Kick-off memo: collaborative arm, 10 kg at 1,300 mm

Pharmaceutical packers move injection vials between trays by hand, next to colleagues and with no room for a fence. We will build them a six-axis collaborative robot arm on an adapter plate, with a dry-adhesive pad as its first tool. We expect to sell 400 a year. It is a premium product, but cost still counts.

**Work**
- 10 kg at 1,300 mm from the shoulder axis to the tool flange.
- At least 100°/s at base and shoulder, 150°/s at the elbow and 200°/s at the wrist.
- The elbow bends 140° each way; all other axes turn 300° each way.
- Repeatability ±0.1 mm.
- Two people lift it into place: 45 kg at most, with plate and tool.
- IP54, 0 to 45 °C, no cable along the outside.

**People**
- It feels contact at every joint.
- Either of two stop lines stops it, and it holds its load when power fails.
- A trapped person can be freed without any supply.
- Teaching keys and a status light sit near the tool.

**What it meets**
- Table: M8 slot nuts on a 305 mm square, of which only three corners can be used. The base axis stands 185 mm from the table's edge.
- Controller (existing): 48 V, 20 A lasting, 35 A for one second, with a CAN pair and two stop lines, through a size 3A connector with twelve 10 A poles and earth.
- Tools: ISO 9409-1-50-4-M6, and two eight-pole M8 sockets with 24 V.
- Pad: bought, 80 mm square, lifts four 10R vials standing on a 40 mm square. Operators change it themselves.

We machine, weld, paint and assemble in house. Outside we can call on foundries, forges, extruders, plastics and rubber moulders, sheet-metal and composite shops, grinders, platers, electronics assemblers and the usual makers of motion components.

The designer's answer:

**1. What a level, stretched arm asks**

The payload alone puts 10 × 9.81 × 1.30 = 128 N m on the shoulder, J2. With the arm's own links I estimate 259 N m there, 103 N m at the elbow (J3) and 13 N m at the wrist bend (J5). These figures size the drives, and the finished links must be weighed to confirm them. J1 carries no weight in torque, but its bearing takes the whole tilt.

**2. Where the axes cross**

The links are 620, 559 and 121 mm, together 1,300 mm. J2 crosses J1, 152.5 mm above the sole.

- *Arm beside the base, or a fork?* A fork needs a second bearing at each joint and closes both ends of the barrel. I set the upper arm 190 mm beside J1 and bring the forearm's axis back to 34.5 mm. The forearm's root then passes the tube with 155.5 − 47.5 − 50 = 58 mm to spare. Every barrel keeps its rear end open for assembly.
- *Straight or bowed forearm?* A straight one would end in the J5 barrel and hang the tool 158 mm beside J4. Rolling J4 would then swing the payload and cost 10 × 9.81 × 0.158 = 15 N m. I bow the forearm 158 mm sideways instead, so J4, J5 and J6 meet in one point.

**3. Three drive sizes for six joints**

A gearless J2 motor fails on size. A closed joint sheds the heat of about 16 kPa of air-gap shear. At 275 N m and a Ø150 gap, the stack would be 2 × 275 / (π × 0.15² × 16,000) = 0.49 m long. A planetary gear with 3 arc minutes of play moves the tool 1.1 mm. Strain wave gears have practically no play and leave a hole for the wires.

| | J1, J2 | J3 | J4, J5, J6 |
|---|---|---|---|
| Ratio | 120 | 100 | 100 |
| Motor, N m | 3 | 1.5 | 0.5 |
| Lasting / peak joint torque, N m | 275 / 346 | 120 / 163 | 40 / 50 |
| Speed, °/s | 120 | 180 | 225 |
| Brake at the joint, N m | 480 | 220 | 60 |

Shear in the J2 motor is 2 × 3 / (π × 0.056² × 0.040) = 15.2 kPa, and 14.7 kPa at J3. The wrist motors reach 22 kPa at their rating, so for long they give about 29 N m, still twice what J5 needs.

One crossed roller bearing carries each joint. J1's sees 2 × 346 / 0.092 = 7.5 kN against a rating of 20 kN. J4 carries up to 140 N m of tilt. On the normal wrist bearing that is 4.9 kN against 6, so J4 gets a wider one: 4.2 kN against 11.

**4. Feeling, holding, letting go**

Motor current hides light contact behind gear friction, so each joint has a torque sensor. Its steel plate takes the tilt, while four spokes between hub and plate carry the gear's torque. Each sensor has two gauge bridges, read by separate processors.

A 20-bit ring turns with the gear's output, ahead of the sensor's spokes. One step is 2π × 1,300 / 2²⁰ = 0.008 mm at the flange. Two opposed heads cancel the ring's sideways shift.

Brakes close without power. Either stop line cuts the gate supply and the brake current. With no supply, four screws free a cap and a red lever opens the brake.

**5. Links: castings, and one tube**

Eight shapes are hollow and doubly curved: the foot, six housings and the forearm. At 400 a year die-casting tools would not pay back, so they are sand-cast in A356 with walls of about 5 mm, then milled where they fit.

The upper arm's long middle is a 6061 tube, Ø95 × 3.5 × 430 mm. Cast in one with its neighbours, with 5 mm walls, it would save the spigots and 6 mm of the shoulder's floor, and so weigh about 0.1 kg less. But it would need a long core, and 0.1 kg is not worth that. At the bored ends the wall is 3 mm, and J2's peak gives 346,000 / 19,300 = 18 MPa, or some 54 at a screw hole's edge, against about 97 endurance. Cast spigots are bonded in, pinned for angle and held by eight M5 screws at each end.

The shoulder's spigot has a 13.5 mm wall on a 20 mm floor. With 7.5 and 14 mm I estimate 48 MPa at its root at J2's peak, against about 60 MPa endurance. But 60 / 48 = 1.25 is too little where a break drops the arm on someone; about two is usual for such castings. The tube's 3 mm end leaves room for a root radius of only 2 mm, so thickness must do the work. Bending stress falls with its square, and the root, now sharper for its thickness, takes back at most the square root: 48 × (14 / 20)² × √(20 / 14) = 28 MPa in the floor, a factor of 2.1. The wall grows by more than the floor. All this costs about 0.3 kg, close to J2's axis.

The forearm's waist is about 65 × 49 mm. Even the full 140 N m gives only about 16 MPa there.

**6. From a 178 mm foot to a 305 mm table**

The foot bolts to a 340 mm square, 12 mm plate, which ends 15 mm inside the table's edge. Only three table screws can be used. If the arm tips over one edge, a single screw holds: 346 / 0.3225 = 1.1 kN, which is light work for an M8.

**7. Wires that twist a full turn**

Fine-stranded loose wires run through a lined tube in each joint. The large bore is 17 mm, or 16.2 inside the liner, and the small one 12, or 11.2. Whether finished plugs pass both is still to be checked. Four pairs carry the 20 A as far as the elbow, two go beyond it and one reaches the tool board. A tie on each side of the joint confines the twist to the tube, and foam discs steady the harness in the long links.

A round drive board lies under each cap. On the three large ones an aluminium bridge leads the transistors' heat toward the casting.

**8. Skin and tool end**

Caps and collars are PC-ABS mouldings. Foam gaskets, 1.5 mm free and 1 mm fitted, seal caps and foot. Lip seals close the bearings and faced foam rings the joint gaps.

The flange carries both M8 sockets and a light ring; the keypad is on the last cap. The pad's carrier has a Ø24 shank with four flats, held by one dog-point screw, so an operator changes it with one key. The dog enters a hole, so a slightly slack screw still holds the pad. A nylon patch on the thread keeps the screw from working loose.

**Making**
- Sand-cast, milled, painted: foot, six housings, forearm.
- Turned: motor housings, shields, shafts, wire tubes, sensors, encoder housings, flange, rings, tool adapter.
- Milled: adapter plate, heat bridges, pad carrier. Sawn and bored: upper-arm tube.
- Moulded: caps, collar halves, cable brackets. Laser-cut: lid, cable anchors. Die-cut: foam.
- Bought: gears, bearings, motors, brakes, encoders, gauges, seals, connectors, pad. Boards are made outside.

**Assembly**
1. Build each drive on the bench: sensor and gear, rotor and motor, brake, encoders.
2. Screw J1's sensor to the foot, wire the socket, close the lid and bolt the foot to the plate.
3. Lower the column over the drive and screw it from behind, through the open cap end. Fit the brake lever and the board, and plug in the harness. Screw J2's drive to the column and do the same with the shoulder.
4. Add tube and elbow. From J3 outward, screw each drive to its outer link, then slide it into the inner barrel and fit its lever and board.
5. Close the caps, then fit collars and tool.

For service, a cap gives access to board, encoders and brake. The bonded tube stays together.

**Check against the brief**
- Reach: met, 1,300 mm.
- Payload: to be tested. J2 has 275 N m for an estimated 259, only 6% in hand. A payload centred 160 mm beyond the flange uses that up.
- Speeds: met, 120, 180 and 225°/s.
- Ranges: met by the joints themselves, ±160° at the elbow and ±360° elsewhere. J2 cannot use all of this in service, as the arm meets the table soon after it passes level. Its 300° are thus missed here, and the buyer must be asked if less will do. There are no fixed stops; the controller guards the ranges and keeps links apart. But the encoders read alike a full turn apart, so joints moved without supply need a turn counter, which isn't in the model yet. Wire life in twist is to be tested.
- Repeatability: to be tested.
- Mass: met, 37.5 kg with plate, tool, plug and trays.
- Supply: met only if the drives keep within 48 × 20 = 960 W. J2 at lasting torque and top speed gives 576 W, and its motor up to 3 × 251 = 754 W before electrical losses. All axes cannot work at full power together, so the controller must limit their sum; whether the existing one can is an open question to the buyer.
- IP54 and 0 to 45 °C: to be tested. Only one M8 socket has a cap in the model; the other needs one too.
- No outside cable along the arm: met.
- Contact sensing, stop lines and holding: provided, to be tested. No safety performance level has been worked out. This must be done to ISO 13849-1 for all three, and contact forces measured, before anyone works beside the arm; it may cost speed or further circuits.
- Freeing a person without supply: provided, but the cap must come off and the link be supported. The force that turns a joint back through its gear must be measured before release.
- Keys and status light: met.
- Table, controller and tool interfaces: met, with three M8 screws on the 305 mm square, 35 / 4 = 8.8 A at most per 10 A pole, four M6 on Ø50 and two eight-pole 24 V sockets.
- Pad change: met, one screw. Liquid thread lock would have to be renewed each time, and if that is forgotten, pad and glass can drop. So the screw carries a nylon patch. A used patch grips less, so each new pad comes with a new screw, and the old one is thrown away. Lifting four vials is to be tested.
- Cost: not costed.
- Castings: I estimate 28 MPa at the shoulder spigot at J2's peak, against about 60 MPa endurance. This is to be tested. The elbow's spigot has only a 10 mm floor: J3's peak gives 48 × (163 / 346) × (14 / 10)² × √(10 / 14) = 37 MPa, a factor of 1.6, so it needs about 12 mm. A brake closing in motion can put 480 N m on J2, or 39 MPa at the shoulder; how often casting and gear bear that must be worked out. The head casting has thick corners beside thin walls, and the shoulder a thick floor, so the foundry sets chills at both.

The model that follows has no proven safety level yet, and its contact forces and the force that turns a joint back are unmeasured. All three hold up its release.

design.py (build123d, millimetres) builds the pieces and their assembly, and ends with product, the parts list, where each made piece names the folder of its shop programs. Part 1 of 4:

FILE: design.py
"""Six-axis collaborative arm, 10 kg at 1,300 mm, with a dry-adhesive pad, on its adapter plate."""

import math
from collections import defaultdict
from dataclasses import dataclass, replace
from functools import cache

from build123d import *


# ---------------------------------------------------------------- axes and pose
SHOULDER_HEIGHT, UPPER_ARM, FOREARM, WRIST = 152.5, 620, 559, 121
TUBE_SIDE, FOREARM_SIDE, FOREARM_BOW = 190, 34.5, 158  # tube and J4 beside J1; the forearm's end beside J4
MOUTH_1, MOUTH_2, MOUTH_3, MOUTH_4, MOUTH_5, MOUTH_6 = 57.5, 105, 112, 85, 88, 65  # where each barrel begins on its axis
TURN_1, TURN_2, TURN_3 = 34, 29.5, 127
TURN_5, TURN_6 = 180 - TURN_2 - TURN_3, -TURN_1
GAP = 1  # between two links

# ---------------------------------------------------------------- fits and threads
PRESS, SLIP, BOND, EASY, LEAD_IN = 0.03, 0.04, 0.06, 0.15, 0.5
BEARING_FIT, BEARING_PLAY, PIN_PRESS = 0.01, 0.025, 0.02  # a bearing's tight and sliding seat; a dowel's hole
LOCATE, BEARING_SNUG, SHIELD_PRESS = 0.01, 0.005, 0.02  # the pilots and seats that centre a gear's cup and cam in its rigid ring
FOAM, SQUEEZED = 1.5, 1  # foam seals, free and fitted; they are drawn free
PITCH = {2: 0.4, 3: 0.5, 4: 0.7, 5: 0.8, 6: 1, 8: 1.25, 20: 1.5}
CORE = {2: 1.6, 3: 2.5, 4: 3.3, 5: 4.2, 6: 5, 8: 6.8}
CLEAR = {2: 2.4, 3: 3.5, 4: 4.5, 5: 5.5, 6: 6.6, 8: 9}
HEAD = {2: 3.8, 3: 5.5, 4: 7, 5: 8.5, 6: 10, 8: 13}
SUNK_HEAD = {3: 6.72, 4: 8.96, 6: 13.44}  # ISO 10642
COUNTERSINK = {3: 7, 4: 9.2, 6: 13.7}
KEY = {2: 1.5, 3: 2.5, 4: 3, 5: 4, 6: 5, 8: 6}
RUN_OUT = 3  # pitches that a blind hole is drilled past its thread
BEARINGS = {25: ("6805", 28.8, 37, 7), 20: ("6804", 23.8, 32, 7), 15: ("6802", 17.9, 24, 5)}  # bore: name, between the rings, outside, width


# ---------------------------------------------------------------- joint cartridges
@dataclass(frozen=True)
class Rear:
    """What cartridges with one shaft size share."""
    name: str
    shaft: float
    tube: float
    tube_bore: float
    seal: float
    brake: float
    brake_circle: float
    post_circle: float
    deck: float  # outside of the encoder housing
    board: float
    bundle: float  # the wires in the tube

    flats = property(lambda r: r.shaft - 2)
    ring = property(lambda r: r.shaft + 7)
    ring_seats = property(lambda r: {"Motor": r.flats - 0.2, "Joint": r.tube - 0.5})
    register = property(lambda r: r.brake + 1)
    bearing_hub = property(lambda r: BEARINGS[r.shaft][2] + 7)


LARGE = Rear("large", shaft=25, tube=20, tube_bore=17, seal=33, brake=60, brake_circle=53, post_circle=67, deck=74, board=90, bundle=5.5)
SMALL = Rear("small", shaft=20, tube=15, tube_bore=12, seal=28, brake=44, brake_circle=38, post_circle=50, deck=56, board=72, bundle=4)
POSTS, DECK_SCREWS, CASE_BOLTS, CUP_BOLTS = (60, 180, 300), (45, 195, 315), (0, 90, 180, 270), 8
MOTOR_LEAD, BRAKE_LEAD, BRAKE_LEVER, MOTOR_HEAD = 120, 0, 165, 270  # degrees round the axis
JOINT_HEADS = 210, 30  # the mean of two opposed heads is blind to the ring's shift when the roller bearing tilts
BOARD_TURN = MOTOR_LEAD - 90  # the board's y axis points at the motor's leads
SPIGOT, SHIELD_GAP, SHIELD_RIM, SEAL_WIDTH, WINDING, END_WALL, WAVE = 2, 0.1, 6, 4, 4, 11, 1
CLIP, CLIP_WIDTH, CLIP_GROOVE, CLIP_DEPTH = 1.2, 1.75, 1.3, 0.4  # snap ring SW
BORE_CLIPS = {37: (1.5, 2.3, 38.2, 1.6), 32: (1, 1.75, 33, 1.1)}  # snap ring SB, by its bore: thickness, width, and its groove's diameter and width
CLIP_LAND, SEAL_GAP, HUB_BEVEL = 1.5, 0.2, 2  # the front shield behind its ring; from the seal to the shaft's ring; room for the winding
FLOAT, NOSE_RELIEF = 1, 1.5  # end play of the bearing in the cam; room for the passing heads of the sensor's screws
CASE_THREAD, COUNTERBORE, COUNTERBORE_DEPTH = 12, 5.8, 3.2  # M3
NOTCH_WIDTH, NOTCH_DEPTH = 8, 13
DISC_AT, DISC, DISC_PLAY = 2, 2, 0.1  # the brake's disc, drawn released
LEVER_AT, LEVER_LENGTH, LEVER_KNOB, LEVER_HOLE = 7, 20, 7, 6  # the brake's hand release
ENCODER_RING, TRACK, RING_GAP, RING_LIP, RING_SLIT, RING_SCREW_SEAT, RING_KEY, RING_KEY_DEPTH = 8, 4, 1, 0.5, 0.4, 2.3, 3, 2
DECK, DECK_GAP, HEAD_AT, HEAD_DEPTH, HEAD_SET_BACK, HEAD_PITCH, HEAD_FOOT, HEAD_PEGS = 3.5, 0.5, 4, 7, 1.5, 9, 3, ((1.5, -2), (1.5, 2))
BOARD_POST, BOARD, STUD, POST_HOLE = 16, 1.6, 5, 3.2
BRIDGE_LENGTH, BRIDGE_WIDTH, BRIDGE_SCREWS, GAP_PAD, GAP_PAD_FITTED = 42, 12, (60, 120), 1.5, 1.2  # under the large boards' transistors
SPOKES, SENSOR_LAND, SLOT_END, HUB_RELIEF, HUB_CLEAR, PIN, PIN_LENGTH = 4, 2, 1.3, 0.5, 0.2, 3, 10
RING_BOLTS = [a + side for a in range(45, 360, 90) for side in (-12, 12)]  # two between each pair of spokes
CORD, GLAND, GLAND_WIDTH, GLAND_AT = 1.5, 1.2, 2, 8  # the O-ring between the sensor's hub and the bearing
TUBE_COLLAR, TUBE_COLLAR_AT, TUBE_PRESS, LINER, REGISTER_PLAY = 2, -4, 0.05, 0.4, 0.08
BRACKET_WIDTH, BRACKET_WALL, BRACKET_HEIGHT, BRACKET_HEAD, BRACKET_GAP, BRACKET_PEG, PEG = 7, 2, 4.5, 1.5, 3, 7, 2
ANCHOR_AT, ANCHOR_SHEET, ANCHOR_WIDTH, TIE_NOTCH = RING_BOLTS[3], 1, 6, 4


@dataclass(frozen=True)
class Drive:
    """One kind of cartridge. Its axis is z, from the barrel's mouth toward the cap."""
    name: str
    size: int
    rear: Rear
    gear: float  # outside of the rigid ring
    circle: float
    bolt: int
    bolts: int
    rim: float  # outside of the torque sensor
    rim_circle: float
    sensor: float
    spoke: float
    spoke_end: float
    slot: float
    relief: float  # width of the cut that frees a spoke from the bearing
    ring_circle: float  # screws from the sensor into the bearing's inner ring
    ring_bolt: int
    ring_screw: float
    bearing: float  # outside of the crossed roller bearing
    track: float  # its pitch circle
    roller: float
    race_width: float
    cup: float
    cup_circle: float
    cup_bolt: int
    cup_pilot: float  # the spigot of the sensor's hub
    boss: float
    teeth_width: float
    gear_end: float
    flange: float
    web: float
    stator: float
    stack: float
    air_gap: float
    brake_length: float
    anchor_leg: float = 22
    overhang: float = 8  # from the cam to the rotor's front bearing
    stack_at: float = 20  # from the cam to the stator's stack
    stop_at: float = 20  # from the cam to the rotor's stop on its shaft
    pocket: float = 0  # depth of the room for the winding in the motor housing's end wall
    brake_screw: float = 20

    motor = property(lambda s: s.stator + 6)
    shield = property(lambda s: s.stator + 3)
    hub = property(lambda s: s.cup_circle + HEAD[s.cup_bolt] + 1)
    gland = property(lambda s: s.hub - 2)
    pilot = property(lambda s: s.ring_circle + 2 * s.ring_bolt)
    race = property(lambda s: s.track - 1)
    web_front = property(lambda s: s.gear_end + s.flange)
    web_back = property(lambda s: s.web_front + s.web)
    web_bore = property(lambda s: s.motor + 0.5)
    spot_face = property(lambda s: s.circle + HEAD[s.bolt] + 2)
    mouth = property(lambda s: s.rim + 1)
    opening = property(lambda s: s.rim_circle - 2 * s.bolt - 2)
    seat = property(lambda s: -GAP - s.sensor)
    casing = property(lambda s: s.cup + 5)
    casing_end = property(lambda s: s.gear_end - s.teeth_width)
    shield_front = property(lambda s: s.gear_end + SPIGOT + SHIELD_GAP)
    front_bearing = property(lambda s: s.gear_end + s.overhang)
    seal_at = property(lambda s: s.front_bearing - CLIP - SEAL_GAP - SEAL_WIDTH)
    rotor_stop = property(lambda s: s.gear_end + s.stop_at)
    stack_front = property(lambda s: s.gear_end + s.stack_at)
    stack_back = property(lambda s: s.stack_front + s.stack)
    pocket_floor = property(lambda s: s.stack_back + WINDING + 1)
    rear_bearing = property(lambda s: s.pocket_floor - s.pocket)
    motor_end = property(lambda s: s.rear_bearing + END_WALL)
    motor_rim = property(lambda s: s.motor_end - SPIGOT)
    deck_thread = property(lambda s: STUD + (2 if s.pocket else 1))
    brake_end = property(lambda s: s.motor_end + s.brake_length)
    motor_ring = property(lambda s: s.brake_end + DECK_GAP)
    joint_ring = property(lambda s: s.motor_ring + ENCODER_RING + RING_GAP)
    shaft_end = property(lambda s: s.motor_ring + ENCODER_RING - RING_LIP)
    tube_end = property(lambda s: s.joint_ring + ENCODER_RING - RING_LIP)
    hub_end = property(lambda s: s.race_width + SPIGOT)
    deck_at = property(lambda s: s.motor_ring + DECK)
    board_at = property(lambda s: s.deck_at + BOARD_POST)
    rim_angles = property(lambda s: spaced(s.bolts, 180 / s.bolts))
    anchor_eye = property(lambda s: HEAD[s.ring_bolt] / 2 + 1.5)
    anchor_tie = property(lambda s: s.anchor_leg - TIE_NOTCH)
    web_angles = property(lambda s: [a for a in spaced(s.bolts + 4) if a not in CASE_BOLTS])


D32 = Drive("32", 32, LARGE, gear=110, circle=100, bolt=5, bolts=12, rim=130, rim_circle=120, sensor=10, spoke=10, spoke_end=47, slot=4, relief=16,
            ring_circle=68, ring_bolt=6, ring_screw=20, bearing=110, track=92, roller=7, race_width=16,
            cup=81, cup_circle=41, cup_bolt=8, cup_pilot=26, boss=5, teeth_width=14, gear_end=56, flange=6, web=7, stator=85, stack=40, air_gap=56, brake_length=24,
            stack_at=13.5, pocket=3.5, brake_screw=30)
D25 = Drive("25", 25, LARGE, gear=90, circle=82, bolt=4, bolts=12, rim=106, rim_circle=98, sensor=8, spoke=8, spoke_end=38, slot=3, relief=12,
            ring_circle=55, ring_bolt=5, ring_screw=16, bearing=90, track=74, roller=5.5, race_width=14,
            cup=63, cup_circle=33, cup_bolt=6, cup_pilot=24, boss=4, teeth_width=10, gear_end=46, flange=6, web=6, stator=68, stack=32, air_gap=45, brake_length=19,
            overhang=6.5, stack_at=17.5, stop_at=17.5, pocket=3.5, brake_screw=22)
D20 = Drive("20", 20, SMALL, gear=70, circle=62, bolt=3, bolts=8, rim=82, rim_circle=76, sensor=6, spoke=5, spoke_end=28, slot=3, relief=10,
            ring_circle=42, ring_bolt=3, ring_screw=12, bearing=70, track=57, roller=4, race_width=13,
            cup=49, cup_circle=25, cup_bolt=4, cup_pilot=18.5, boss=3, teeth_width=8, gear_end=36, flange=5, web=5, stator=50, stack=14, air_gap=32, brake_length=14, anchor_leg=12, overhang=6.5)
# J4 carries forearm, wrist and payload on 0.6 m: 90 N m of tilt at rest, and 140 at J3's peak
D20_WIDE = replace(D20, name="20 wide", rim=92, rim_circle=86, ring_circle=48, ring_bolt=4, ring_screw=16, bearing=80, track=66, roller=5.5, anchor_leg=22)


# ---------------------------------------------------------------- barrels, caps and collars
@dataclass(frozen=True)
class Dome:
    """The rear of a barrel, from its belly on. The cap is what lies behind the slanted seam."""
    rows: tuple  # (z, radius)
    crown: float
    top: float
    seam: float
    slant: float = 28


@dataclass(frozen=True)
class Collar:
    radius: float
    crease: float
    height: float
    spacer: float
    deck: float  # the casting's wall under the tube's spigot
    bore: float  # of the spigot
    depth: float  # from the tube's end to the round end of that bore


@dataclass(frozen=True)
class Housing:
    """A barrel along z with a branch along x."""
    drive: Drive
    nose: tuple  # (z, radius) from the mouth toward the belly
    belly: float
    dome: Dome
    branch_at: float
    branch_end: float
    branch_radius: float
    carries: Drive = None  # the cartridge whose sensor is screwed to the branch
    blend: tuple = None  # where the branch runs out on the barrel: degrees to each side, mm toward mouth and cap
    saddle: float = 0  # how far the branch's foot stands proud of the barrel
    skirt: tuple = None  # (x, half length, half width, fullness)
    collar: Collar = None
    mark: float = 180  # where the zero marks on both sides of the joint's gap meet


BASE_DOME = Dome(((0, 79), (65, 76), (95, 69), (117, 58)), crown=16, top=43, seam=61)
ELBOW_DOME = Dome(((0, 67), (55, 64), (82, 58), (102, 49)), crown=14, top=36, seam=56)
LINK_DOME = Dome(((0, 55), (60, 52), (88, 46), (104, 40)), crown=13, top=31, seam=58, slant=35)
WRIST_DOME = Dome(((0, 51), (55, 48), (83, 42), (97, 36)), crown=14, top=24, seam=44)
HEAD_DOME = replace(WRIST_DOME, crown=21, top=27)
SHOULDER_COLLAR = Collar(68, crease=13, height=32, spacer=15, deck=20, bore=62, depth=33)  # thick at the spigot's root, which carries the whole arm
ELBOW_COLLAR = Collar(63, crease=12, height=26, spacer=10, deck=10, bore=74, depth=29)

COLUMN = Housing(D32, ((0, 76), (40, 78)), 85, BASE_DOME, SHOULDER_HEIGHT - MOUTH_1, MOUTH_2 - GAP, 71, carries=D32, blend=(69, 82, 79), saddle=2.5, mark=0)
SHOULDER = Housing(D32, ((0, 71), (35, 77)), 71, BASE_DOME, TUBE_SIDE - MOUTH_2, 106, SHOULDER_COLLAR.radius, collar=SHOULDER_COLLAR,
                   skirt=((106, 68, 68, 2), (82, 72, 71, 2.2), (56, 73, 75, 2.7), (30, 68, 78, 3.4)))
ELBOW = Housing(D25, ((0, 58), (35, 65)), 70, ELBOW_DOME, TUBE_SIDE - MOUTH_3, 84, ELBOW_COLLAR.radius, collar=ELBOW_COLLAR,
                skirt=((84, 63, 63, 2), (65, 65, 64, 2.1), (45, 64, 65, 2.5), (25, 58, 66, 3.2)))
LINK = Housing(D20_WIDE, ((0, 50), (32, 54)), 62, LINK_DOME, MOUTH_4, MOUTH_3 - FOREARM_SIDE - GAP, 58, carries=D25, blend=(80, 66, 61))
WRIST_BARREL = Housing(D20, ((0, 45), (25, 49)), 55, WRIST_DOME, FOREARM_BOW - MOUTH_5, 61, 47,
                       skirt=((61, 47, 47, 2), (47, 49, 48, 2.2), (33, 48, 50, 2.6), (19, 44, 51, 3.2)))
HEAD_BARREL = Housing(D20, ((0, 44), (14, 45), (34, 49)), 55, HEAD_DOME, MOUTH_6, MOUTH_5 - GAP, 45, carries=D20, blend=(68, 53, 54), saddle=2)
WALL, CAST_FILLET, STOCK, SEAT_DEPTH, MOUTH_DEPTH, SPOT_DEPTH = 5, 3, 2, 4, 6, 1.5
DECK_FILLET, WEB_ARCH, SPIGOT_ROOT = 5, 18, 2  # radii under the tube's spigot, in the web below its bore, and at its root
SADDLE_FULLNESS, SADDLE_HEM = 3, 1.05
CAP_WALL, CROWN_STEP, TONGUE_DEPTH, GASKET_INSET, GASKET_WIDTH = 3, 1.5, 1, 0.5, 2.2
CAP_SCREWS, CAP_SCREW_DROP, CAP_SCREW_SINK, CAP_SCREW_SEAT, CAP_SCREW_PILOT = (77, 137, -137, -77), 7, 0.6, 5.6, 1.7
TAB, TAB_INSET, TAB_TAIL, TAB_TIP = 5, 3.8, 4, 1.5
COLLAR_WALL, COLLAR_TOP, COLLAR_SCREWS, COLLAR_SCREW_AT, COLLAR_PAD, COLLAR_STUD = 2.5, 54, (5, 175), 8, 5.2, 8
KEYPAD, KEYPAD_SINK, KEYPAD_HOLE = 42, 1, 11

# ---------------------------------------------------------------- tube and forearm
TUBE, TUBE_WALL = 95, 3.5
TUBE_LENGTH = UPPER_ARM - SHOULDER.branch_end - ELBOW.branch_end
TUBE_SEAT, TUBE_SPIGOT, TUBE_SCREW_AT, TUBE_SCREWS = 89, 30, 11, 8
TUBE_PIN, TUBE_PIN_AT, TUBE_PIN_SIDE = 5, 5, {SHOULDER: 90, ELBOW: -90}  # a pin in each spigot and a notch in each end of the tube set J3 parallel to J2
FOREARM_START, FOREARM_END = MOUTH_4 + GAP, FOREARM - WRIST_BARREL.branch_end
# Corners of the polygon that the forearm's lines are faired into: z, bow, half width, half depth
FOREARM_ROWS = ((FOREARM_START, 0, 50, 50), (160, 1, 45, 40), (235, 6, 38, 30), (330, 79, 36, 27), (440, FOREARM_BOW, 31, 23), (482, FOREARM_BOW, 34, 27), (FOREARM_END, FOREARM_BOW, 47, 47))
FLARE_CIRCLE, FLARE_SCREWS, FLARE_FLANGE, FLARE_POCKET, FLARE_POCKET_FLOOR = 74, [41 * k for k in range(-3, 4)], 4.5, 11.5, 0.7
FLARE_PILOT, FLARE_PILOT_LENGTH, FLARE_BORE, FLARE_THREAD = 62, 3, 54, 9
# Hole and seat of the slit foam discs that hold the harness in the tube's spigots and the forearm's flare
GUIDES, GUIDE_THICK, GUIDE_SQUEEZE, GUIDE_SLIT = {"Tube": (5.2, 78), "Forearm": (3.6, 57)}, 6, 2, 2

# ---------------------------------------------------------------- plate and foot
PLATE, PLATE_THICK, PLATE_BOLTS, SPARE_THREADS, SPARE_PIN = 340, 12, 305, ((0, -93), (-93, 0)), (16, -93)
TABLE_WASHER = (8.4, 16, 0, 1.6)  # under the front screw only
TABLE_SCREW = 25  # reaches the nuts in the table's slots
FOOT, FOOT_CORNER, FOOT_WAIST, FOOT_BOLTS, FOOT_LUG, FOOT_SEAT, FOOT_SEAT_BORE = 178, 14, 3, 150, 15, 10, 18
FOOT_RIB, FOOT_RIB_RISE, FOOT_EDGE = 24, 22, 2.5  # radius and degrees of the rib from each lug up to the neck; the rounded rim
FOOT_NECK, FOOT_TOP, FOOT_MARK = 76, MOUTH_1 - GAP, COLUMN.mark + 90
FOOT_ROOM, LID, LID_THICK, LID_SINK, LID_CIRCLE, LID_GASKET, LID_GROOVE = 70, 162, 1.5, 4, 154, (142, 147), 148
FOOT_PINS, FOOT_PIN, FOOT_PIN_HOLE, FOOT_PIN_DEPTH, FOOT_THREAD = ((45, -78), (-78, 45)), 5, 5.1, 7, 8
SOCKET_FACE, SOCKET_HEIGHT, SOCKET_BORE, SOCKET_SCREWS, SOCKET_BOSS, SOCKET_WAY = 87, 22, 20, 30, 36, 36  # Han 3A bulkhead housing
INSERT, INSERT_DEPTH, CUT_OUT, CUT_OUT_CORNER, CUT_OUT_DEPTH = 21, 8, 22.5, 2.5, 22  # its insert behind the flange, and the size 3A panel cut-out
HOOD_END, PLUG_END, ARM_CABLE, CABLE_BEND, CABLE_DROOP, FERRITE, TABLE_EDGE = 76, 96, 10, 56, 25, 35, 185
EARTH_AT, EARTH_SEAT, EARTH_LUG, EARTH_WASHER = (0, 60), 131, 0.8, 0.5

# ---------------------------------------------------------------- tool flange (ISO 9409-1-50-4-M6) and tool
FLANGE, FLANGE_FACE, FLANGE_BOSS, FLANGE_BOSS_HEIGHT = 88, MOUTH_6 - WRIST, 63, 6.5
FLANGE_CIRCLE, FLANGE_RECESS, FLANGE_RECESS_DEPTH, FLANGE_PIN, FLANGE_THREAD = 50, 31.5, 6.2, 6, 10
FLANGE_SCREW_CIRCLE, FLANGE_SCREW_SEAT, FLANGE_SCREW_BORE = 75, -45.3, 8
FLANGE_NECK, TRIM, LIGHT_RING, LIGHT_HEIGHT = 85, 3, 91, 8
ZERO_MARK, ZERO_MARK_DEPTH = 2, 0.5  # a notch in the trim ring, over the first socket
FLANGE_FLOOR, TOOL_BOARD, TOOL_POST_CIRCLE, TOOL_POSTS = -41, 66, 38, (105, 225, 345)
STRIP_WIDTH, STRIP_THICK, STRIP_GROOVE, STRIP_SEAT, STRIP_LEAD, STRIP_HOLE = 3, 1.2, 3.5, 82, 270, 3  # the lamp strip behind the light ring
LIGHT_AT = -GAP - TRIM - LIGHT_HEIGHT
STRIP_AT = LIGHT_AT + STRIP_GROOVE / 2
TOOL_PLUGS = {"J1": (-21, -3), "J2": (10, -21), "J3": (24.5, -3), "J4": (15, 24)}  # bus, the two tool sockets and the lamp strip
TOOL_SOCKETS, TOOL_SOCKET_AT, TOOL_SOCKET_PITCH, TOOL_FLAT, TOOL_FLAT_HEIGHT = (180, 270), -36, 0.5, 41, 24  # M8 panel sockets
ADAPTER_THICK, PAD, CARRIER_THICK, PAD_THICK = 8, 80, 5, 4
ADAPTER_FLAT, ADAPTER_WINDOW, ADAPTER_WINDOW_DEPTH = 1, (4.5, 10, 1), 1  # a flat with a shallow recess on its rim, under the first socket
ADAPTER_SPIGOT, ADAPTER_PIN = 5.5, 3  # the spigot centres the adapter before the pin arrives
SHANK, SHANK_LENGTH, SHANK_FLAT, SET_SCREW, SET_SCREW_AT = 24, 11, 10.5, 16, 3.5  # the carrier's shank in the adapter
DOG, DOG_LENGTH, DOG_HOLE, DOG_HOLE_DEPTH = 2.5, 2.75, 2.6, 4  # the ISO 4028 M4 screw's point with its cone, and its hole in the shank
TRAY, TRAY_HEIGHT, TRAY_FLOOR, TRAY_POCKET, VIAL_PITCH, TRAY_STEP = 80, 15, 7, 26, 40, 180

DOWN, UP = (Align.CENTER, Align.CENTER, Align.MAX), (Align.CENTER, Align.CENTER, Align.MIN)
FLIP = Rot(180, 0, 0)


# ================================================================ sketches and hole features
def spaced(count, first=0):
    return [first + 360 * k / count for k in range(count)]


def polar(radius, angle):
    return radius * math.cos(math.radians(angle)), radius * math.sin(math.radians(angle))


def on_circle(diameter, angles):
    return [polar(diameter / 2, a) for a in angles]


def square(side):
    return [(x * side / 2, y * side / 2) for x, y in ((1, 1), (-1, 1), (-1, -1), (1, -1))]


def radial(angle, radius, z):
    """The plane that looks outward from the z axis."""
    return Plane((*polar(radius, angle), z), x_dir=(0, 0, 1), z_dir=(*polar(1, angle), 0))


def chamfered(corners):
    """(diameter, z) points of a closed section; a third number chamfers that corner."""
    points = []
    for k, (d, z, *size) in enumerate(corners):
        for other in (corners[k - 1], corners[(k + 1) % len(corners)]) if size else ():
            share = size[0] / math.hypot((other[0] - d) / 2, other[1] - z)
            points.append((d + (other[0] - d) * share, z + (other[1] - z) * share))
        if not size:
            points.append((d, z))
    return points


def half_section(corners):
    with BuildSketch(Plane.XZ) as sketch:
        Polygon(*[(d / 2, z) for d, z in chamfered(corners)], align=None)
    return sketch.sketch


def ring_section(bore, outside, z0, z1):
    return half_section([(bore, z0), (outside, z0), (outside, z1), (bore, z1)])


def circles(points, diameter, plane):
    with BuildSketch(plane) as sketch:
        with Locations(*points):
            Circle(diameter / 2)
    return sketch.sketch


def drill(points, diameter, z0, z1, plane=Plane.XY):
    extrude(circles(points, diameter, plane.offset(z0)), z1 - z0, dir=plane.z_dir, mode=Mode.SUBTRACT)


def tap(points, thread, z0, z1, plane=Plane.XY):
    """Blind threads from z0 to z1, with the drilled run-out behind them."""
    drill(points, thread, z0, z1, plane)
    drill(points, CORE[thread], z1, z1 + math.copysign(RUN_OUT * PITCH[thread], z1 - z0), plane)


def four_flats(across, z0, z1):
    with BuildSketch(Plane.XY.offset(z0)) as waste:
        Circle(across)
        Rectangle(across, across, mode=Mode.SUBTRACT)
    extrude(waste.sketch, z1 - z0, dir=(0, 0, 1), mode=Mode.SUBTRACT)


def zero_mark(plane, radius, angle):
    """A nick in the rim of a face that looks at a joint's gap."""
    with BuildSketch(plane) as nick:
        with Locations(Rot(0, 0, angle) * Pos(radius + 1, 0)):
            SlotCenterToCenter(2, ZERO_MARK)
    extrude(nick.sketch, -TRIM, dir=plane.z_dir, mode=Mode.SUBTRACT)


def countersink(plane, hole, mouth, depth, pocket=None):
    """A screw hole with a 90 degree seat that begins in the plane, and room for the head above it."""
    revolve(plane * half_section([*(pocket or [(0, 3), (mouth, 3)]), (mouth, 0), (hole, (hole - mouth) / 2), (hole, -depth), (0, -depth)]), Axis(plane.origin, plane.z_dir), mode=Mode.SUBTRACT)


CENTRE = [(0, 0)]
TOOL_SCREWS, FLANGE_SCREWS, TRAY_SCREWS = on_circle(FLANGE_CIRCLE, spaced(4, 45)), on_circle(FLANGE_SCREW_CIRCLE, spaced(4, 45)), square(VIAL_PITCH)[2:]


def rim_thread(s):
    return 2 * s.bolt + 1


def sensor_seat(s, plane, tapped=True):
    """Recess, threads and index pin hole for a torque sensor's rim."""
    revolve(plane * half_section([(0, 0), (s.rim + 2 * LEAD_IN, 0), (s.rim + 2 * LEAD_IN, -GAP), (s.rim, -GAP - LEAD_IN), (s.rim, s.seat), (0, s.seat)]),
            Axis(plane.origin, plane.z_dir), mode=Mode.SUBTRACT)
    if tapped:
        tap(on_circle(s.rim_circle, s.rim_angles), s.bolt, s.seat, s.seat - rim_thread(s), plane)
    drill(on_circle(s.rim_circle, [0]), PIN - PIN_PRESS, s.seat, s.seat - PIN_LENGTH / 2, plane)
    drill(on_circle(s.rim_circle, [0]), PIN - 0.2, s.seat, s.seat - PIN_LENGTH / 2 - 1, plane)


def land(s):
    """How deep the metal stands behind a link's face, where it carries a sensor."""
    return s.sensor + rim_thread(s) + RUN_OUT * PITCH[s.bolt] + 3


# ================================================================ sculpted bodies
def contour(rows, inset, lift=0):
    """The curve from a barrel's belly through (z, radius) rows, moved into the metal by inset."""
    way = math.copysign(1, rows[1][0] - rows[0][0])
    points = [Vector(r, 0, z + lift) for z, r in rows]
    chords = [(b - a).normalized() for a, b in zip(points, points[1:])]
    curve = Edge.make_spline(points, [Vector(0, 0, way), (chords[-1] * 3 - chords[-2]).normalized()])
    if not inset:
        return curve
    steps = [k / 10 for k in range(11)]
    return Edge.make_spline([curve @ t + (curve % t).cross(Vector(0, way, 0)) * inset for t in steps], [curve % 0, curve % 1])


def dome_radius(dome, z):
    curve = contour(dome.rows, 0)
    return round(min((curve @ (k / 400) for k in range(401)), key=lambda p: abs(p.Z - z)).X, 1)


@cache
def barrel(h, inset=0):
    """Nose and dome as one body of revolution, up to the crown."""
    nose, dome = contour(((h.belly, h.dome.rows[0][1]), *h.nose[::-1]), inset), contour(h.dome.rows, inset, h.belly)
    a, b = nose @ 1, dome @ 1
    with BuildPart() as body:
        revolve(Face(Wire([nose, dome, *Wire.make_polygon([b, (0, 0, b.Z), (0, 0, a.Z), a], close=False).edges()])), Axis.Z)
    return body.part


def seam_plane(dome, belly=0):
    slant = math.radians(dome.slant)
    return Plane((0, 0, belly + dome.seam), x_dir=(math.cos(slant), 0, math.sin(slant)), z_dir=(-math.sin(slant), 0, math.cos(slant)))


def branch_plane(h, beyond=0):
    return Plane((h.branch_end + beyond, 0, h.branch_at), x_dir=(0, 0, 1), z_dir=(1, 0, 0))


@cache
def cap_screw_places(dome):
    """Angle, radius and height behind the belly at which each cap screw enters the skin."""
    places = []
    for angle in CAP_SCREWS:
        z = round(dome.seam + polar(dome.rows[0][1], angle)[0] * math.tan(math.radians(dome.slant)) - CAP_SCREW_DROP)
        places.append((angle, dome_radius(dome, z), z))
    return places


def loop(points):
    return Wire([Edge.make_spline(points, periodic=True, parameters=list(range(len(points) + 1)))])


def branch_foot(h, angle, lift=0, grown=1):
    """A point of the line in which the branch runs out on the barrel, so far above the skin, and the skin's normal there."""
    (spread, fore, aft), (across, along), fullness = h.blend, polar(1, angle), SADDLE_FULLNESS if h.saddle else 2
    size = grown * (abs(along) ** fullness + abs(across) ** fullness) ** (-1 / fullness)
    z = h.branch_at + size * along * ((aft + fore) / 2 + along * (aft - fore) / 2)
    ray = Axis((0, 0, z), (*polar(1, size * spread * across), 0))
    spot, normal = max(barrel(h).find_intersection_points(ray), key=lambda hit: hit[0].X)
    return spot + ray.direction * lift, normal


def blended_branch(h):
    """A branch that leaves its round end face square and runs out into the barrel's skin, or into a raised saddle with a bevelled hem."""
    angles, ribs = spaced(32, 90), []
    for angle in angles:
        across, along = polar(1, angle)
        start = Vector(h.branch_end, h.branch_radius * across, h.branch_at + h.branch_radius * along)
        end, normal = branch_foot(h, angle, h.saddle)
        knee = start.X - (start - end).dot(normal) / normal.X
        knee = Vector(max(knee, end.X + (start.X - end.X) * (0.15 + 0.3 * across ** 2)), start.Y, start.Z)
        ribs.append((start, knee, branch_foot(h, angle, h.saddle or -0.8)[0]))
    sections = [loop([a * (1 - t) ** 2 + b * (2 * t * (1 - t)) + c * t ** 2 for a, b, c in ribs]) for t in (0, 0.25, 0.5, 0.75, 1)]
    hem = [loop([branch_foot(h, angle, -0.8, SADDLE_HEM)[0] for angle in angles])] if h.saddle else []
    root = loop([Vector(0, c.Y / 2, (c.Z + h.branch_at) / 2) for _, _, c in ribs])
    return Solid(Shell([Face(sections[0]), *Shell.make_loft(sections).faces(), *Shell.make_loft([sections[-1], *hem, root], ruled=True).faces(), Face(root)])).fix()


def skirt_section(h, x, length, width, fullness):
    points = []
    for angle in spaced(32):
        along, across = polar(1, angle)
        size = (abs(along) ** fullness + abs(across) ** fullness) ** (-1 / fullness)
        points.append(Vector(x, width * across * size, h.branch_at + length * along * size))
    return loop(points)


def skirt(h, inset=0):
    """A branch that comes down over the barrel like a saddle, and ends on its flanks in a bevelled step."""
    sections = [skirt_section(h, x, length - inset, width - inset, fullness) for x, length, width, fullness in h.skirt]
    x, length, width, fullness = h.skirt[-1]
    hem = skirt_section(h, x - 12, length - 10 - 2 * inset, width - 10 - 2 * inset, fullness)
    return Solid(Shell([Face(sections[0]), *Shell.make_loft(sections).faces(), *Shell.make_loft([sections[-1], hem], ruled=True).faces(), Face(hem)])).fix()


@cache
def housing_skin(h):
    with BuildPart() as skin:
        add(barrel(h).rotate(Axis.Z, 180))
        add(blended_branch(h) if h.blend else skirt(h))
    return skin.part


def branch_bore(h):
    return h.carries.opening if h.carries else h.collar.bore if h.collar else FLARE_PILOT - 2 * STOCK


def web_section(h):
    """The web as cast, with the fillets in which it meets the barrel's wall."""
    s = h.drive
    bore, seat, front, back = s.web_bore - 2 * STOCK, s.web_front - SEAT_DEPTH, s.web_front + 1, s.web_back + SPOT_DEPTH
    rise = CAST_FILLET + 1
    fore, aft = (2 * round(max(p.X for p, _ in barrel(h, WALL).find_intersection_points(Axis((0, 0.1, z), (1, 0, 0)))), 1) + 1 for z in (front, back + rise))
    corners = [(s.gear + 10, front), (fore, front), (fore + 16, front), (aft + 16, back), (aft, back)]
    with BuildSketch(Plane.XZ) as sketch:
        Polygon(*[(d / 2, z) for d, z in [(bore, s.web_front - STOCK), (s.gear - 3 * STOCK, s.web_front - STOCK), (s.gear - STOCK, seat), (s.gear + 6, seat), *corners[:2], (fore, front - rise),
                                          (fore + 6, front - rise), corners[2], (300, front), (300, back), corners[3], (aft + 6, back + rise), (aft, back + rise), corners[4], (bore, back)]], align=None)
        fillet([sketch.vertices().sort_by_distance((d / 2, z))[0] for d, z in corners], CAST_FILLET)
    return sketch.sketch


def web_root(h):
    """The section in which the web flares into the deck under the tube's spigot."""
    under, front, back, reach = h.branch_end - h.collar.deck, h.drive.web_front + 1, h.drive.web_back + SPOT_DEPTH, DECK_FILLET + 2
    with BuildSketch(Plane.XZ) as sketch:
        Polygon((under - reach, front), (under, front), (under, front - reach), (under + 1, front - reach), (under + 1, back + reach), (under, back + reach), (under, back), (under - reach, back), align=None)
        fillet([sketch.vertices().sort_by_distance((under, z))[0] for z in (front, back)], DECK_FILLET + 1)
    return sketch.sketch


@cache
def spigot_core(h):
    """The spigot's bore. Its round end arches the web, whose edge so runs out along the bore without a corner."""
    deep = h.collar.depth
    with BuildPart() as core:
        extrude(circles(CENTRE, h.collar.bore, branch_plane(h, -deep)), deep + TUBE_SPIGOT + STOCK)
        fillet(core.faces().sort_by(Axis.X)[0].edges(), WEB_ARCH)
    return core.part


def spigot_section():
    foot = TUBE_SEAT + 4 * SPIGOT_ROOT
    with BuildSketch(Plane.XZ) as sketch:
        Polygon(*[(d / 2, z) for d, z in chamfered([(0, -1), (foot, -1), (foot, 0), (TUBE_SEAT - BOND, 0), (TUBE_SEAT - BOND, TUBE_SPIGOT, LEAD_IN), (0, TUBE_SPIGOT)])], align=None)
        fillet(sketch.vertices().sort_by_distance((TUBE_SEAT / 2, 0))[0], SPIGOT_ROOT)
    return sketch.sketch


@cache
def housing_room(h):
    """What the sand core leaves hollow: barrel and branch, less the web that carries the cartridge."""
    face = branch_plane(h)
    deck = land(h.carries) if h.carries else h.collar.deck if h.collar else 14
    with BuildPart() as room:
        if h.blend:
            inner = min(h.branch_radius, h.dome.rows[0][1] - 3) - WALL
            loft([circles(CENTRE, 2 * (h.branch_radius - WALL), face.offset(-deck)), circles(CENTRE, 2 * inner, face.offset(2 - h.branch_end))])
            fillet(room.faces().sort_by(Axis.X)[-1].edges(), CAST_FILLET)
        else:
            add(skirt(h, WALL))
            split(bisect_by=face.offset(-deck), keep=Keep.BOTTOM)
        if h.collar:
            fillet(room.faces().sort_by(Axis.X)[-1].edges(), DECK_FILLET)
        add(barrel(h, WALL).rotate(Axis.Z, 180))
        revolve(web_section(h), Axis.Z, mode=Mode.SUBTRACT)
        if h.collar:
            extrude(web_root(h), h.branch_end, both=True, mode=Mode.SUBTRACT)
            add(spigot_core(h))
        else:
            extrude(circles(CENTRE, branch_bore(h), face.offset(-deck)), deck + STOCK)
        revolve(ring_section(0, 2 * (h.nose[0][1] - WALL) + 0.6, -STOCK, 3), Axis.Z)
    return room.part


# ================================================================ cast links
@cache
def make_housing(h):
    s, face = h.drive, branch_plane(h)
    with BuildPart() as housing:
        add(housing_skin(h))
        split(bisect_by=seam_plane(h.dome, h.belly), keep=Keep.BOTTOM)
        if h.collar:
            revolve(face * spigot_section(), Axis(face.origin, face.z_dir))
        add(housing_room(h), mode=Mode.SUBTRACT)
        # Mouth, seat and web for the cartridge
        seat = s.web_front - SEAT_DEPTH
        drill(CENTRE, s.mouth, 0, MOUTH_DEPTH)
        revolve(half_section([(0, seat - 0.2), (s.gear + 2 * LEAD_IN + 0.4, seat - 0.2), (s.gear, seat + LEAD_IN), (s.gear, s.web_front), (s.web_bore, s.web_front, 0.3), (s.web_bore, s.web_back),
                              (s.spot_face, s.web_back), (s.spot_face, s.web_back + 3), (0, s.web_back + 3)]), Axis.Z, mode=Mode.SUBTRACT)
        drill(on_circle(s.circle, s.web_angles), CLEAR[s.bolt], s.web_front, s.web_back)
        zero_mark(Plane(Plane.XY.location * FLIP), h.nose[0][1], h.mark)
        # Sunk cap screws, each with a flat inside for the cap's tab
        for angle, radius, z in cap_screw_places(h.dome):
            countersink(radial(angle, radius, h.belly + z), CLEAR[2], CAP_SCREW_SEAT, WALL + 4)
            with BuildSketch(Plane.XY.offset(h.belly + z - TAB_TAIL - 1)):
                with Locations(Rot(0, 0, angle) * Pos(radius - TAB_INSET - 5, 0)):
                    SlotCenterToCenter(TAB, 10, rotation=90)
            extrude(amount=30, mode=Mode.SUBTRACT)
        if h.carries:
            sensor_seat(h.carries, branch_plane(h, GAP))
            zero_mark(face, h.branch_radius, Housing.mark)
        elif h.collar:
            for angle, at, thread in tube_screws():
                drill(CENTRE, thread, 1, (h.collar.bore - TUBE_SEAT) / 2 - 1, Plane(face.location * radial(angle, TUBE_SEAT / 2, at).location))
            drill(CENTRE, TUBE_PIN - PIN_PRESS, 0, (h.collar.bore - TUBE) / 2 - 1, tube_pin_plane(h))
            drill(CENTRE, GUIDES["Tube"][1], TUBE_SPIGOT, TUBE_SPIGOT - GUIDE_THICK, face)
        else:
            revolve(face * half_section([(0, 0), (FLARE_PILOT + 2 * LEAD_IN, 0), (FLARE_PILOT, -LEAD_IN), (FLARE_PILOT, -FLARE_PILOT_LENGTH - 1), (0, -FLARE_PILOT_LENGTH - 1)]),
                    Axis(face.origin, face.z_dir), mode=Mode.SUBTRACT)
            tap(on_circle(FLARE_CIRCLE, FLARE_SCREWS), 4, 0, -FLARE_THREAD, face)
    return housing.part


def tube_screws():
    """Angle, distance from the tube's end and thread of each screw and collar spacer."""
    return [(a, TUBE_SCREW_AT, 5) for a in spaced(TUBE_SCREWS, 180 / TUBE_SCREWS)] + [(a + half, COLLAR_SCREW_AT, 3) for half in (0, 180) for a in COLLAR_SCREWS]


def tube_pin_plane(h):
    return Plane(branch_plane(h).location * radial(TUBE_PIN_SIDE[h], TUBE / 2, TUBE_PIN_AT).location)


def forearm_section(z, bow, width, depth):
    return loop([Vector(depth * across, bow + width * along, z) for along, across in on_circle(2, spaced(24))])


def faired(rows, count=31):
    """Sections along the cubic B-spline that the rows steer."""
    knots = [0] * 3 + list(range(len(rows) - 2)) + [len(rows) - 3] * 3
    sections = []
    for k in range(count):
        t = knots[-1] * k / (count - 1)
        first = min(int(t), knots[-1] - 1)
        near = rows[first:first + 4]
        for level in (1, 2, 3):
            shares = [(t - knots[i]) / (knots[i + 4 - level] - knots[i]) for i in range(first + level, first + 4)]
            near = [[u + (v - u) * share for u, v in zip(a, b)] for a, b, share in zip(near, near[1:], shares)]
        sections.append(forearm_section(*near[0]))
    return sections


@cache
def forearm_skin():
    return Solid.make_loft(faired(FOREARM_ROWS))


@cache
def forearm_room():
    start = FOREARM_START + land(D20_WIDE)
    rows = [(start, 0, 44, 43), *[(z, bow, width - WALL - 1, depth - WALL) for z, bow, width, depth in FOREARM_ROWS[1:-1]],
            (FOREARM_END + FLARE_PILOT_LENGTH + STOCK, FOREARM_BOW, FLARE_BORE / 2, FLARE_BORE / 2)]
    with BuildPart() as room:
        add(Solid.make_loft(faired(rows)))
        revolve(ring_section(0, D20_WIDE.opening, FOREARM_START - STOCK, start + 1), Axis.Z)
    return room.part


FOREARM_ROOT = Plane((0, 0, MOUTH_4), x_dir=(0, 1, 0), z_dir=(0, 0, -1))
FOREARM_TIP = Plane((0, FOREARM_BOW, FOREARM_END), x_dir=(0, 1, 0), z_dir=(0, 0, 1))
FLARE_SEATS = [Plane(FOREARM_TIP.from_local_coords((*p, -FLARE_FLANGE)), z_dir=(0, 0, -1)) for p in on_circle(FLARE_CIRCLE, FLARE_SCREWS)]


@cache
def make_forearm():
    with BuildPart() as forearm:
        add(forearm_skin())
        revolve(FOREARM_TIP * half_section([(0, 0), (FLARE_PILOT - EASY, 0), (FLARE_PILOT - EASY, FLARE_PILOT_LENGTH, LEAD_IN), (0, FLARE_PILOT_LENGTH)]), Axis(FOREARM_TIP.origin, (0, 0, 1)))
        add(forearm_room(), mode=Mode.SUBTRACT)
        sensor_seat(D20_WIDE, FOREARM_ROOT)
        zero_mark(FOREARM_ROOT.offset(-GAP), FOREARM_ROWS[0][2], LINK.mark)
        drill(CENTRE, GUIDES["Forearm"][1], FLARE_PILOT_LENGTH, FLARE_PILOT_LENGTH - GUIDE_THICK, FOREARM_TIP)
        # No screw under the bow, where no drill reaches
        for seat in FLARE_SEATS:
            countersink(seat, CLEAR[4], COUNTERSINK[4], FLARE_FLANGE, [(0, 50), (FLARE_POCKET, 50), (FLARE_POCKET, FLARE_POCKET_FLOOR)])
    return forearm.part


def tube_section():
    bore, deep = TUBE - 2 * TUBE_WALL, TUBE_SPIGOT + 2
    return [(TUBE, 0), (TUBE, TUBE_LENGTH), (TUBE_SEAT, TUBE_LENGTH, SPIGOT_ROOT), (TUBE_SEAT, TUBE_LENGTH - deep), (bore, TUBE_LENGTH - deep), (bore, deep), (TUBE_SEAT, deep), (TUBE_SEAT, 0, SPIGOT_ROOT)]


def make_upper_arm_tube():
    with BuildPart() as tube:
        revolve(half_section(tube_section()), Axis.Z)
        for angle, at, thread in tube_screws():
            drill([(at, 0), (TUBE_LENGTH - at, 0)], CLEAR[thread], 1, -TUBE_WALL - 1, radial(angle, TUBE / 2, 0))
        with BuildSketch(radial(TUBE_PIN_SIDE[SHOULDER], TUBE / 2 + 1, 0)):
            with Locations((0, 0), (TUBE_LENGTH, 0)):
                SlotCenterToCenter(2 * TUBE_PIN_AT + 2, TUBE_PIN + SLIP)
        extrude(amount=-TUBE_WALL - 2, mode=Mode.SUBTRACT)
    return tube.part


def make_cable_guide(name):
    hole, seat = GUIDES[name]
    with BuildPart() as guide:
        with BuildSketch():
            Circle((seat + GUIDE_SQUEEZE) / 2)
            Circle(hole / 2, mode=Mode.SUBTRACT)
            Rectangle(seat, GUIDE_SLIT, align=(Align.MIN, Align.CENTER), mode=Mode.SUBTRACT)
        extrude(amount=GUIDE_THICK)
    return guide.part


SOCKET_PLANE = Plane((SOCKET_FACE, 0, SOCKET_HEIGHT), x_dir=(0, 0, 1), z_dir=(1, 0, 0))
EARTH_LEVEL = FOOT_TOP - land(D32)
FOOT_CEILING = EARTH_LEVEL - STOCK


def foot_outline(z, draft):
    """Four lugs with slightly hollow sides between them."""
    lug, side = FOOT_CORNER - draft, FOOT / 2 - draft
    with BuildSketch(Plane.XY.offset(z)) as outline:
        with BuildLine():
            for turn in spaced(4):
                at = lambda x, y: Vector(x, y).rotate(Axis.Z, turn)
                corner = FOOT_BOLTS / 2
                ThreePointArc(at(side, -corner), at(side - FOOT_WAIST, 0), at(side, corner))
                ThreePointArc(at(side, corner), at(*(corner + v for v in polar(lug, 45))), at(corner, side))
        make_face()
    return outline.sketch


def foot_room_section():
    return [(0, -STOCK), (2 * FOOT_ROOM + 1, -STOCK), (2 * FOOT_ROOM - 2, FOOT_CEILING, 3), (D32.opening, FOOT_CEILING), (D32.opening - 2, FOOT_TOP + STOCK), (0, FOOT_TOP + STOCK)]


def foot_rib():
    toe = math.hypot(*square(FOOT_BOLTS)[0]) + FOOT_CORNER - FOOT_EDGE
    with BuildPart() as rib:
        with Locations(Pos(toe, 0, FOOT_LUG) * Rot(0, FOOT_RIB_RISE - 90, 0) * Pos(-FOOT_RIB, 0)):
            Cylinder(FOOT_RIB, toe - FOOT_ROOM + 5, align=UP)
        split(bisect_by=Plane.XY.offset(FOOT_LUG), keep=Keep.TOP)
    return rib.part

@cache
def foot_skin(stock=0):
    """The foot's outside, with that much stock on its sole and its top."""
    with BuildPart() as foot:
        with BuildSketch(Plane.XZ):
            with BuildLine():
                Polyline((FOOT_NECK + 1, 36), (FOOT_NECK, FOOT_TOP + stock), (0, FOOT_TOP + stock), (0, -stock), (125, -stock), (125, FOOT_LUG - 1), (FOOT_NECK + 15, FOOT_LUG + 5))
                RadiusArc((FOOT_NECK + 15, FOOT_LUG + 5), (FOOT_NECK + 1, 36), 18)
            make_face()
        revolve(axis=Axis.Z)
        loft([foot_outline(-STOCK - 1, 0), foot_outline(FOOT_TOP + STOCK + 1, 2)], mode=Mode.INTERSECT)
        fillet([edge for edge in foot.edges() if all(FOOT_SEAT < v.Z < 2 * FOOT_LUG for v in edge.vertices()) and edge.geom_type == GeomType.BSPLINE], FOOT_EDGE)
        with PolarLocations(0, 4, 45):
            add(foot_rib())
        with BuildSketch(Plane.XY.offset(-stock)):
            with Locations((SOCKET_FACE + STOCK - 9, 0)):
                RectangleRounded(20, SOCKET_BOSS, 3)
        extrude(amount=SOCKET_HEIGHT + 21 + stock, taper=1.5)
    return foot.part


def make_foot():
    with BuildPart() as foot:
        add(foot_skin())
        revolve(half_section(foot_room_section()), Axis.Z, mode=Mode.SUBTRACT)
        sensor_seat(D32, Plane.XY.offset(MOUTH_1))
        zero_mark(Plane.XY.offset(FOOT_TOP), FOOT_NECK, FOOT_MARK)
        drill(square(FOOT_BOLTS), CLEAR[8], 0, FOOT_SEAT)
        drill(square(FOOT_BOLTS), FOOT_SEAT_BORE, FOOT_SEAT, 30)
        drill(FOOT_PINS, FOOT_PIN_HOLE, 0, FOOT_PIN_DEPTH)
        # Recesses for lid and gasket, and the earth screw
        drill(CENTRE, LID + 1, 0, LID_SINK)
        drill(CENTRE, LID_GROOVE, LID_SINK, LID_SINK + SQUEEZED)
        tap(on_circle(LID_CIRCLE, spaced(4, 45)), 3, LID_SINK, LID_SINK + FOOT_THREAD)
        drill(CENTRE, EARTH_SEAT, FOOT_CEILING - 4, EARTH_LEVEL)
        tap([EARTH_AT], 4, EARTH_LEVEL, EARTH_LEVEL + FOOT_THREAD + 1)
        # Face, cut-out, wire way and threads for the socket
        with Locations(SOCKET_PLANE):
            Box(3 * SOCKET_HEIGHT, SOCKET_BOSS + 10, 20, align=UP, mode=Mode.SUBTRACT)
        with BuildSketch(SOCKET_PLANE):
            RectangleRounded(CUT_OUT, CUT_OUT, CUT_OUT_CORNER)
        extrude(amount=-CUT_OUT_DEPTH, mode=Mode.SUBTRACT)
        drill(CENTRE, SOCKET_BORE, 0, -SOCKET_WAY, SOCKET_PLANE)
        tap(on_circle(SOCKET_SCREWS, (0, 180)), 3, 0, -FOOT_THREAD, SOCKET_PLANE)
    return foot.part


def make_foot_lid():
    with BuildPart() as lid:
        Cylinder(LID / 2, LID_THICK, align=UP)
        drill(on_circle(LID_CIRCLE, spaced(4, 45)), CLEAR[3], 0, LID_THICK)
    return lid.part


def make_foot_gasket():
    return make_ring(*LID_GASKET, 0, FOAM)


def make_adapter_plate():
    with BuildPart() as plate:
        Box(PLATE, PLATE, PLATE_THICK, align=UP)
        drill(square(PLATE_BOLTS), CLEAR[8], 0, PLATE_THICK)
        drill([*square(FOOT_BOLTS), *SPARE_THREADS], 8, 0, PLATE_THICK)
        drill([*FOOT_PINS, SPARE_PIN], FOOT_PIN - PIN_PRESS, 0, PLATE_THICK)
    return plate.part


# ================================================================ mouldings and gaskets
@cache
def cap_body(dome, inset=0):
    """Dome and crown as one body of revolution, from the belly on."""
    curve = contour(dome.rows, inset)
    (z, radius), height = dome.rows[-1], dome.rows[-1][0] + dome.crown - inset
    step = [] if inset else [(radius - CROWN_STEP - 0.5, 0, z + 0.8)]
    with BuildPart() as body:
        revolve(Face(Wire([curve, *Wire.make_polygon([curve @ 1, *step, (dome.top - inset * 0.6, 0, height), (0, 0, height), (0, 0, 0), curve @ 0], close=False).edges()])), Axis.Z)
        fillet(body.edges().filter_by(GeomType.CIRCLE).sort_by(Axis.Z)[-1], 6 - inset)
    return body.part


@cache
def cap_skin(dome):
    """The outside of a cap, with the shallow tongue on the side away from the branch."""
    length, radius = dome.rows[-1][0], dome.rows[0][1]
    floor = contour(dome.rows, TONGUE_DEPTH)
    with BuildPart() as tongue:
        with BuildSketch(Plane.YZ) as shape:
            Polygon((-0.17 * radius, 0.45 * length), (0.17 * radius, 0.45 * length), (0.33 * radius, length + 2), (-0.33 * radius, length + 2), align=None)
            fillet(shape.vertices().group_by(Axis.Y)[0], 0.1 * radius)
        extrude(amount=-radius - 2)
        end = floor @ 1
        revolve(Face(Wire([floor, *Wire.make_polygon([end, (end.X - 0.5, 0, length + 3), (0, 0, length + 3), (0, 0, 0), floor @ 0], close=False).edges()])), Axis.Z, mode=Mode.SUBTRACT)
    with BuildPart() as skin:
        add(cap_body(dome))
        add(tongue.part, mode=Mode.SUBTRACT)
        if dome is HEAD_DOME:
            drill(CENTRE, KEYPAD + 0.4, length + dome.crown, length + dome.crown - KEYPAD_SINK)
    return skin.part


@cache
def cap_tabs(dome):
    """Four tapered tabs with pointed tips, webbed to the wall, that reach down into the housing."""
    with BuildPart() as tabs:
        for angle, radius, z in cap_screw_places(dome):
            with BuildSketch(Plane.XY.offset(z)):
                with Locations(Rot(0, 0, angle) * Pos(radius - TAB_INSET, 0)):
                    Rectangle(3, TAB - 1.2)
            extrude(amount=30, taper=-0.6)
        split(bisect_by=seam_plane(dome).offset(SQUEEZED), keep=Keep.TOP)
        for angle, radius, z in cap_screw_places(dome):
            with BuildSketch(Plane.XY.offset(z - TAB_TAIL)):
                with Locations(Rot(0, 0, angle) * Pos(radius - TAB_INSET - TAB / 2, 0)):
                    Rectangle(TAB - 0.4, TAB - 0.6)
            extrude(amount=dome.rows[-1][0] - z, taper=-0.6)
            chamfer(tabs.faces().sort_by_distance((*polar(radius - TAB_INSET - TAB / 2, angle), z - TAB_TAIL))[0].edges(), TAB_TIP)
        add(cap_body(dome, CAP_WALL / 2), mode=Mode.INTERSECT)
    return tabs.part


@cache
def make_cap(dome):
    with BuildPart() as cap:
        add(cap_skin(dome))
        add(cap_body(dome, CAP_WALL), mode=Mode.SUBTRACT)
        split(bisect_by=seam_plane(dome).offset(SQUEEZED), keep=Keep.TOP)
        add(cap_tabs(dome))
        for angle, radius, z in cap_screw_places(dome):
            drill(CENTRE, CAP_SCREW_PILOT, 0, -TAB_INSET - TAB - 1, radial(angle, radius, z))
        if dome is HEAD_DOME:
            drill(CENTRE, KEYPAD_HOLE, dome.rows[-1][0], dome.rows[-1][0] + dome.crown)
    return cap.part


def seam_outline(dome, inset, lift):
    seam = seam_plane(dome).offset(lift)
    return seam.to_local_coords(section(cap_body(dome, inset), seam, mode=Mode.PRIVATE))


@cache
def make_cap_gasket(dome):
    outside, inside = (seam_outline(dome, inset, FOAM / 2) for inset in (GASKET_INSET, GASKET_INSET + GASKET_WIDTH))
    with BuildPart() as gasket:
        extrude(outside, FOAM, dir=(0, 0, 1))
        extrude(inside, FOAM, dir=(0, 0, 1), mode=Mode.SUBTRACT)
    return gasket.part


def collar_outside(c):
    return [(2 * c.radius, 0), (2 * c.radius - 1, c.crease), (2 * COLLAR_TOP, c.height), (TUBE + 0.6, c.height)]


def collar_inside(c):
    return [(TUBE + 0.4, c.height - COLLAR_WALL), (2 * COLLAR_TOP - COLLAR_WALL, c.height - COLLAR_WALL), (2 * (c.radius - COLLAR_WALL) - 1, c.crease - 1), (2 * (c.radius - COLLAR_WALL), 0)]


@cache
def collar_moulding(c):
    with BuildPart() as pads:
        for angle in COLLAR_SCREWS:
            with BuildSketch():
                with Locations(Rot(0, 0, angle) * Pos(TUBE / 2 + c.spacer + 5.1, 0)):
                    Rectangle(10, 8)
            extrude(amount=c.height, taper=-0.6)
        revolve(half_section([(0, 0), *[(d - 2, z * 0.95) for d, z in collar_outside(c)], (0, c.height * 0.95)]), Axis.Z, mode=Mode.INTERSECT)
    with BuildPart() as half:
        revolve(half_section(collar_outside(c) + collar_inside(c)), Axis.Z, 180)
        split(bisect_by=Plane.XZ.offset(-0.05).rotated((-0.6, 0, 0)), keep=Keep.BOTTOM)
        add(pads.part)
    return half.part


def collar_seats(c):
    return [radial(angle, TUBE / 2 + c.spacer + COLLAR_PAD, COLLAR_SCREW_AT) for angle in COLLAR_SCREWS]


def make_collar_half(c):
    with BuildPart() as half:
        add(collar_moulding(c))
        for seat in collar_seats(c):
            countersink(seat, CLEAR[3], COUNTERSINK[3], COLLAR_PAD + 1)
    return half.part


def bracket_span(r):
    return BRACKET_GAP, r.board / 2 + 1


def bracket_block(r):
    inner, outer = bracket_span(r)
    with BuildPart() as block:
        with BuildSketch(Plane.XY.offset(BRACKET_WALL + BRACKET_HEIGHT)):
            with Locations(((inner + outer) / 2, 0)):
                Rectangle(outer - inner, BRACKET_WIDTH + 0.6)
        extrude(amount=-BRACKET_WALL - BRACKET_HEIGHT, taper=3)
    return block.part


def make_cable_bracket(r):
    """A bar along x under one board screw, with a post at the bore and one at the board's edge, whose heads keep the ties on."""
    (inner, outer), neck = bracket_span(r), BRACKET_WALL + BRACKET_HEIGHT
    with BuildPart() as bracket:
        add(bracket_block(r))
        with BuildSketch(Plane.XY.offset(neck)):
            with Locations(((inner + outer) / 2, 0)):
                Rectangle(outer - inner, BRACKET_WIDTH + 2 * BRACKET_HEAD)
        extrude(amount=BRACKET_HEAD, taper=3)
        with BuildSketch(Plane.XZ) as between:
            near, far = inner + BRACKET_WALL, outer - BRACKET_WALL
            Polygon((near + 0.4, BRACKET_WALL), (far - 0.4, BRACKET_WALL), (far, neck + BRACKET_HEAD), (near, neck + BRACKET_HEAD), align=None)
            fillet(between.vertices().group_by(Axis.Y)[0], 0.6)
        extrude(amount=BRACKET_WIDTH, both=True, mode=Mode.SUBTRACT)
        with Locations((r.post_circle / 2 - BRACKET_PEG, 0)):
            Cylinder(PEG / 2 - 0.1, BOARD, align=DOWN)
        drill([(r.post_circle / 2, 0)], CLEAR[3], 0, BRACKET_WALL)
    return bracket.part


# ================================================================ made pieces of a cartridge
def motor_housing_section(s):
    """Outside from front to back, then inside from back to front."""
    seat, lip = BEARINGS[s.rear.shaft][2] + BEARING_PLAY, s.rear_bearing + BEARINGS[s.rear.shaft][3] + WAVE
    step, register = s.shield_front + SHIELD_RIM, s.rear.register - REGISTER_PLAY
    outside = [(s.gear - EASY, s.gear_end, LEAD_IN), (s.gear - EASY, s.web_front, LEAD_IN), (s.motor, s.web_front), (s.motor, s.motor_rim, LEAD_IN),
               (register, s.motor_rim), (register, s.motor_end, LEAD_IN)]
    inside = [(seat - 5, s.motor_end), (seat - 5, lip), (seat, lip), (seat, s.rear_bearing, LEAD_IN), (s.stator - 2, s.rear_bearing), (s.stator - 2, s.stack_back),
              (s.stator, s.stack_back), (s.stator, step, 0.3), (s.shield, step), (s.shield, s.gear_end, LEAD_IN)]
    return outside, inside


def winding_pocket(s):
    """Bore and outside of the room in which the winding's end lies round the rear bearing."""
    return s.rear.bearing_hub, s.stator - 2


def notch_radius(s):
    return s.stator / 2 - 2


def notch(angle, radius, z0, z1):
    """A groove along the outside, in which leads lie while the cartridge passes its barrel's web."""
    with BuildSketch(Plane.XY.offset(z0)) as sketch:
        with Locations(Rot(0, 0, angle) * Pos(radius + 5, 0)):
            SlotCenterToCenter(10, NOTCH_WIDTH)
    extrude(sketch.sketch, z1 - z0, dir=(0, 0, 1), mode=Mode.SUBTRACT)


def make_motor_housing(s):
    case_screws = on_circle(s.circle, CASE_BOLTS)
    with BuildPart() as housing:
        revolve(half_section(sum(motor_housing_section(s), [])), Axis.Z)
        if s.pocket:
            revolve(ring_section(*winding_pocket(s), s.rear_bearing, s.pocket_floor), Axis.Z, mode=Mode.SUBTRACT)
        drill(on_circle(s.circle, s.web_angles), CLEAR[s.bolt], s.gear_end, s.web_front)
        drill(case_screws, CLEAR[3], s.gear_end, s.web_front)
        drill(case_screws, COUNTERBORE, s.web_front, s.web_front - COUNTERBORE_DEPTH)
        drill(on_circle(s.rear.brake_circle, POSTS), 3, s.motor_end, s.rear_bearing)
        tap(on_circle(s.rear.post_circle, DECK_SCREWS), 3, s.motor_rim, s.motor_rim - s.deck_thread)
        notch(MOTOR_LEAD, notch_radius(s), s.motor_end, s.motor_end - NOTCH_DEPTH)
    return housing.part


def shield_groove(s):
    """Diameter and flanks of the groove for the snap ring SB behind the front bearing."""
    _, _, seat, width = BEARINGS[s.rear.shaft]
    thick, _, floor, groove = BORE_CLIPS[seat]
    back = s.front_bearing + width + thick
    return floor, back - groove, back
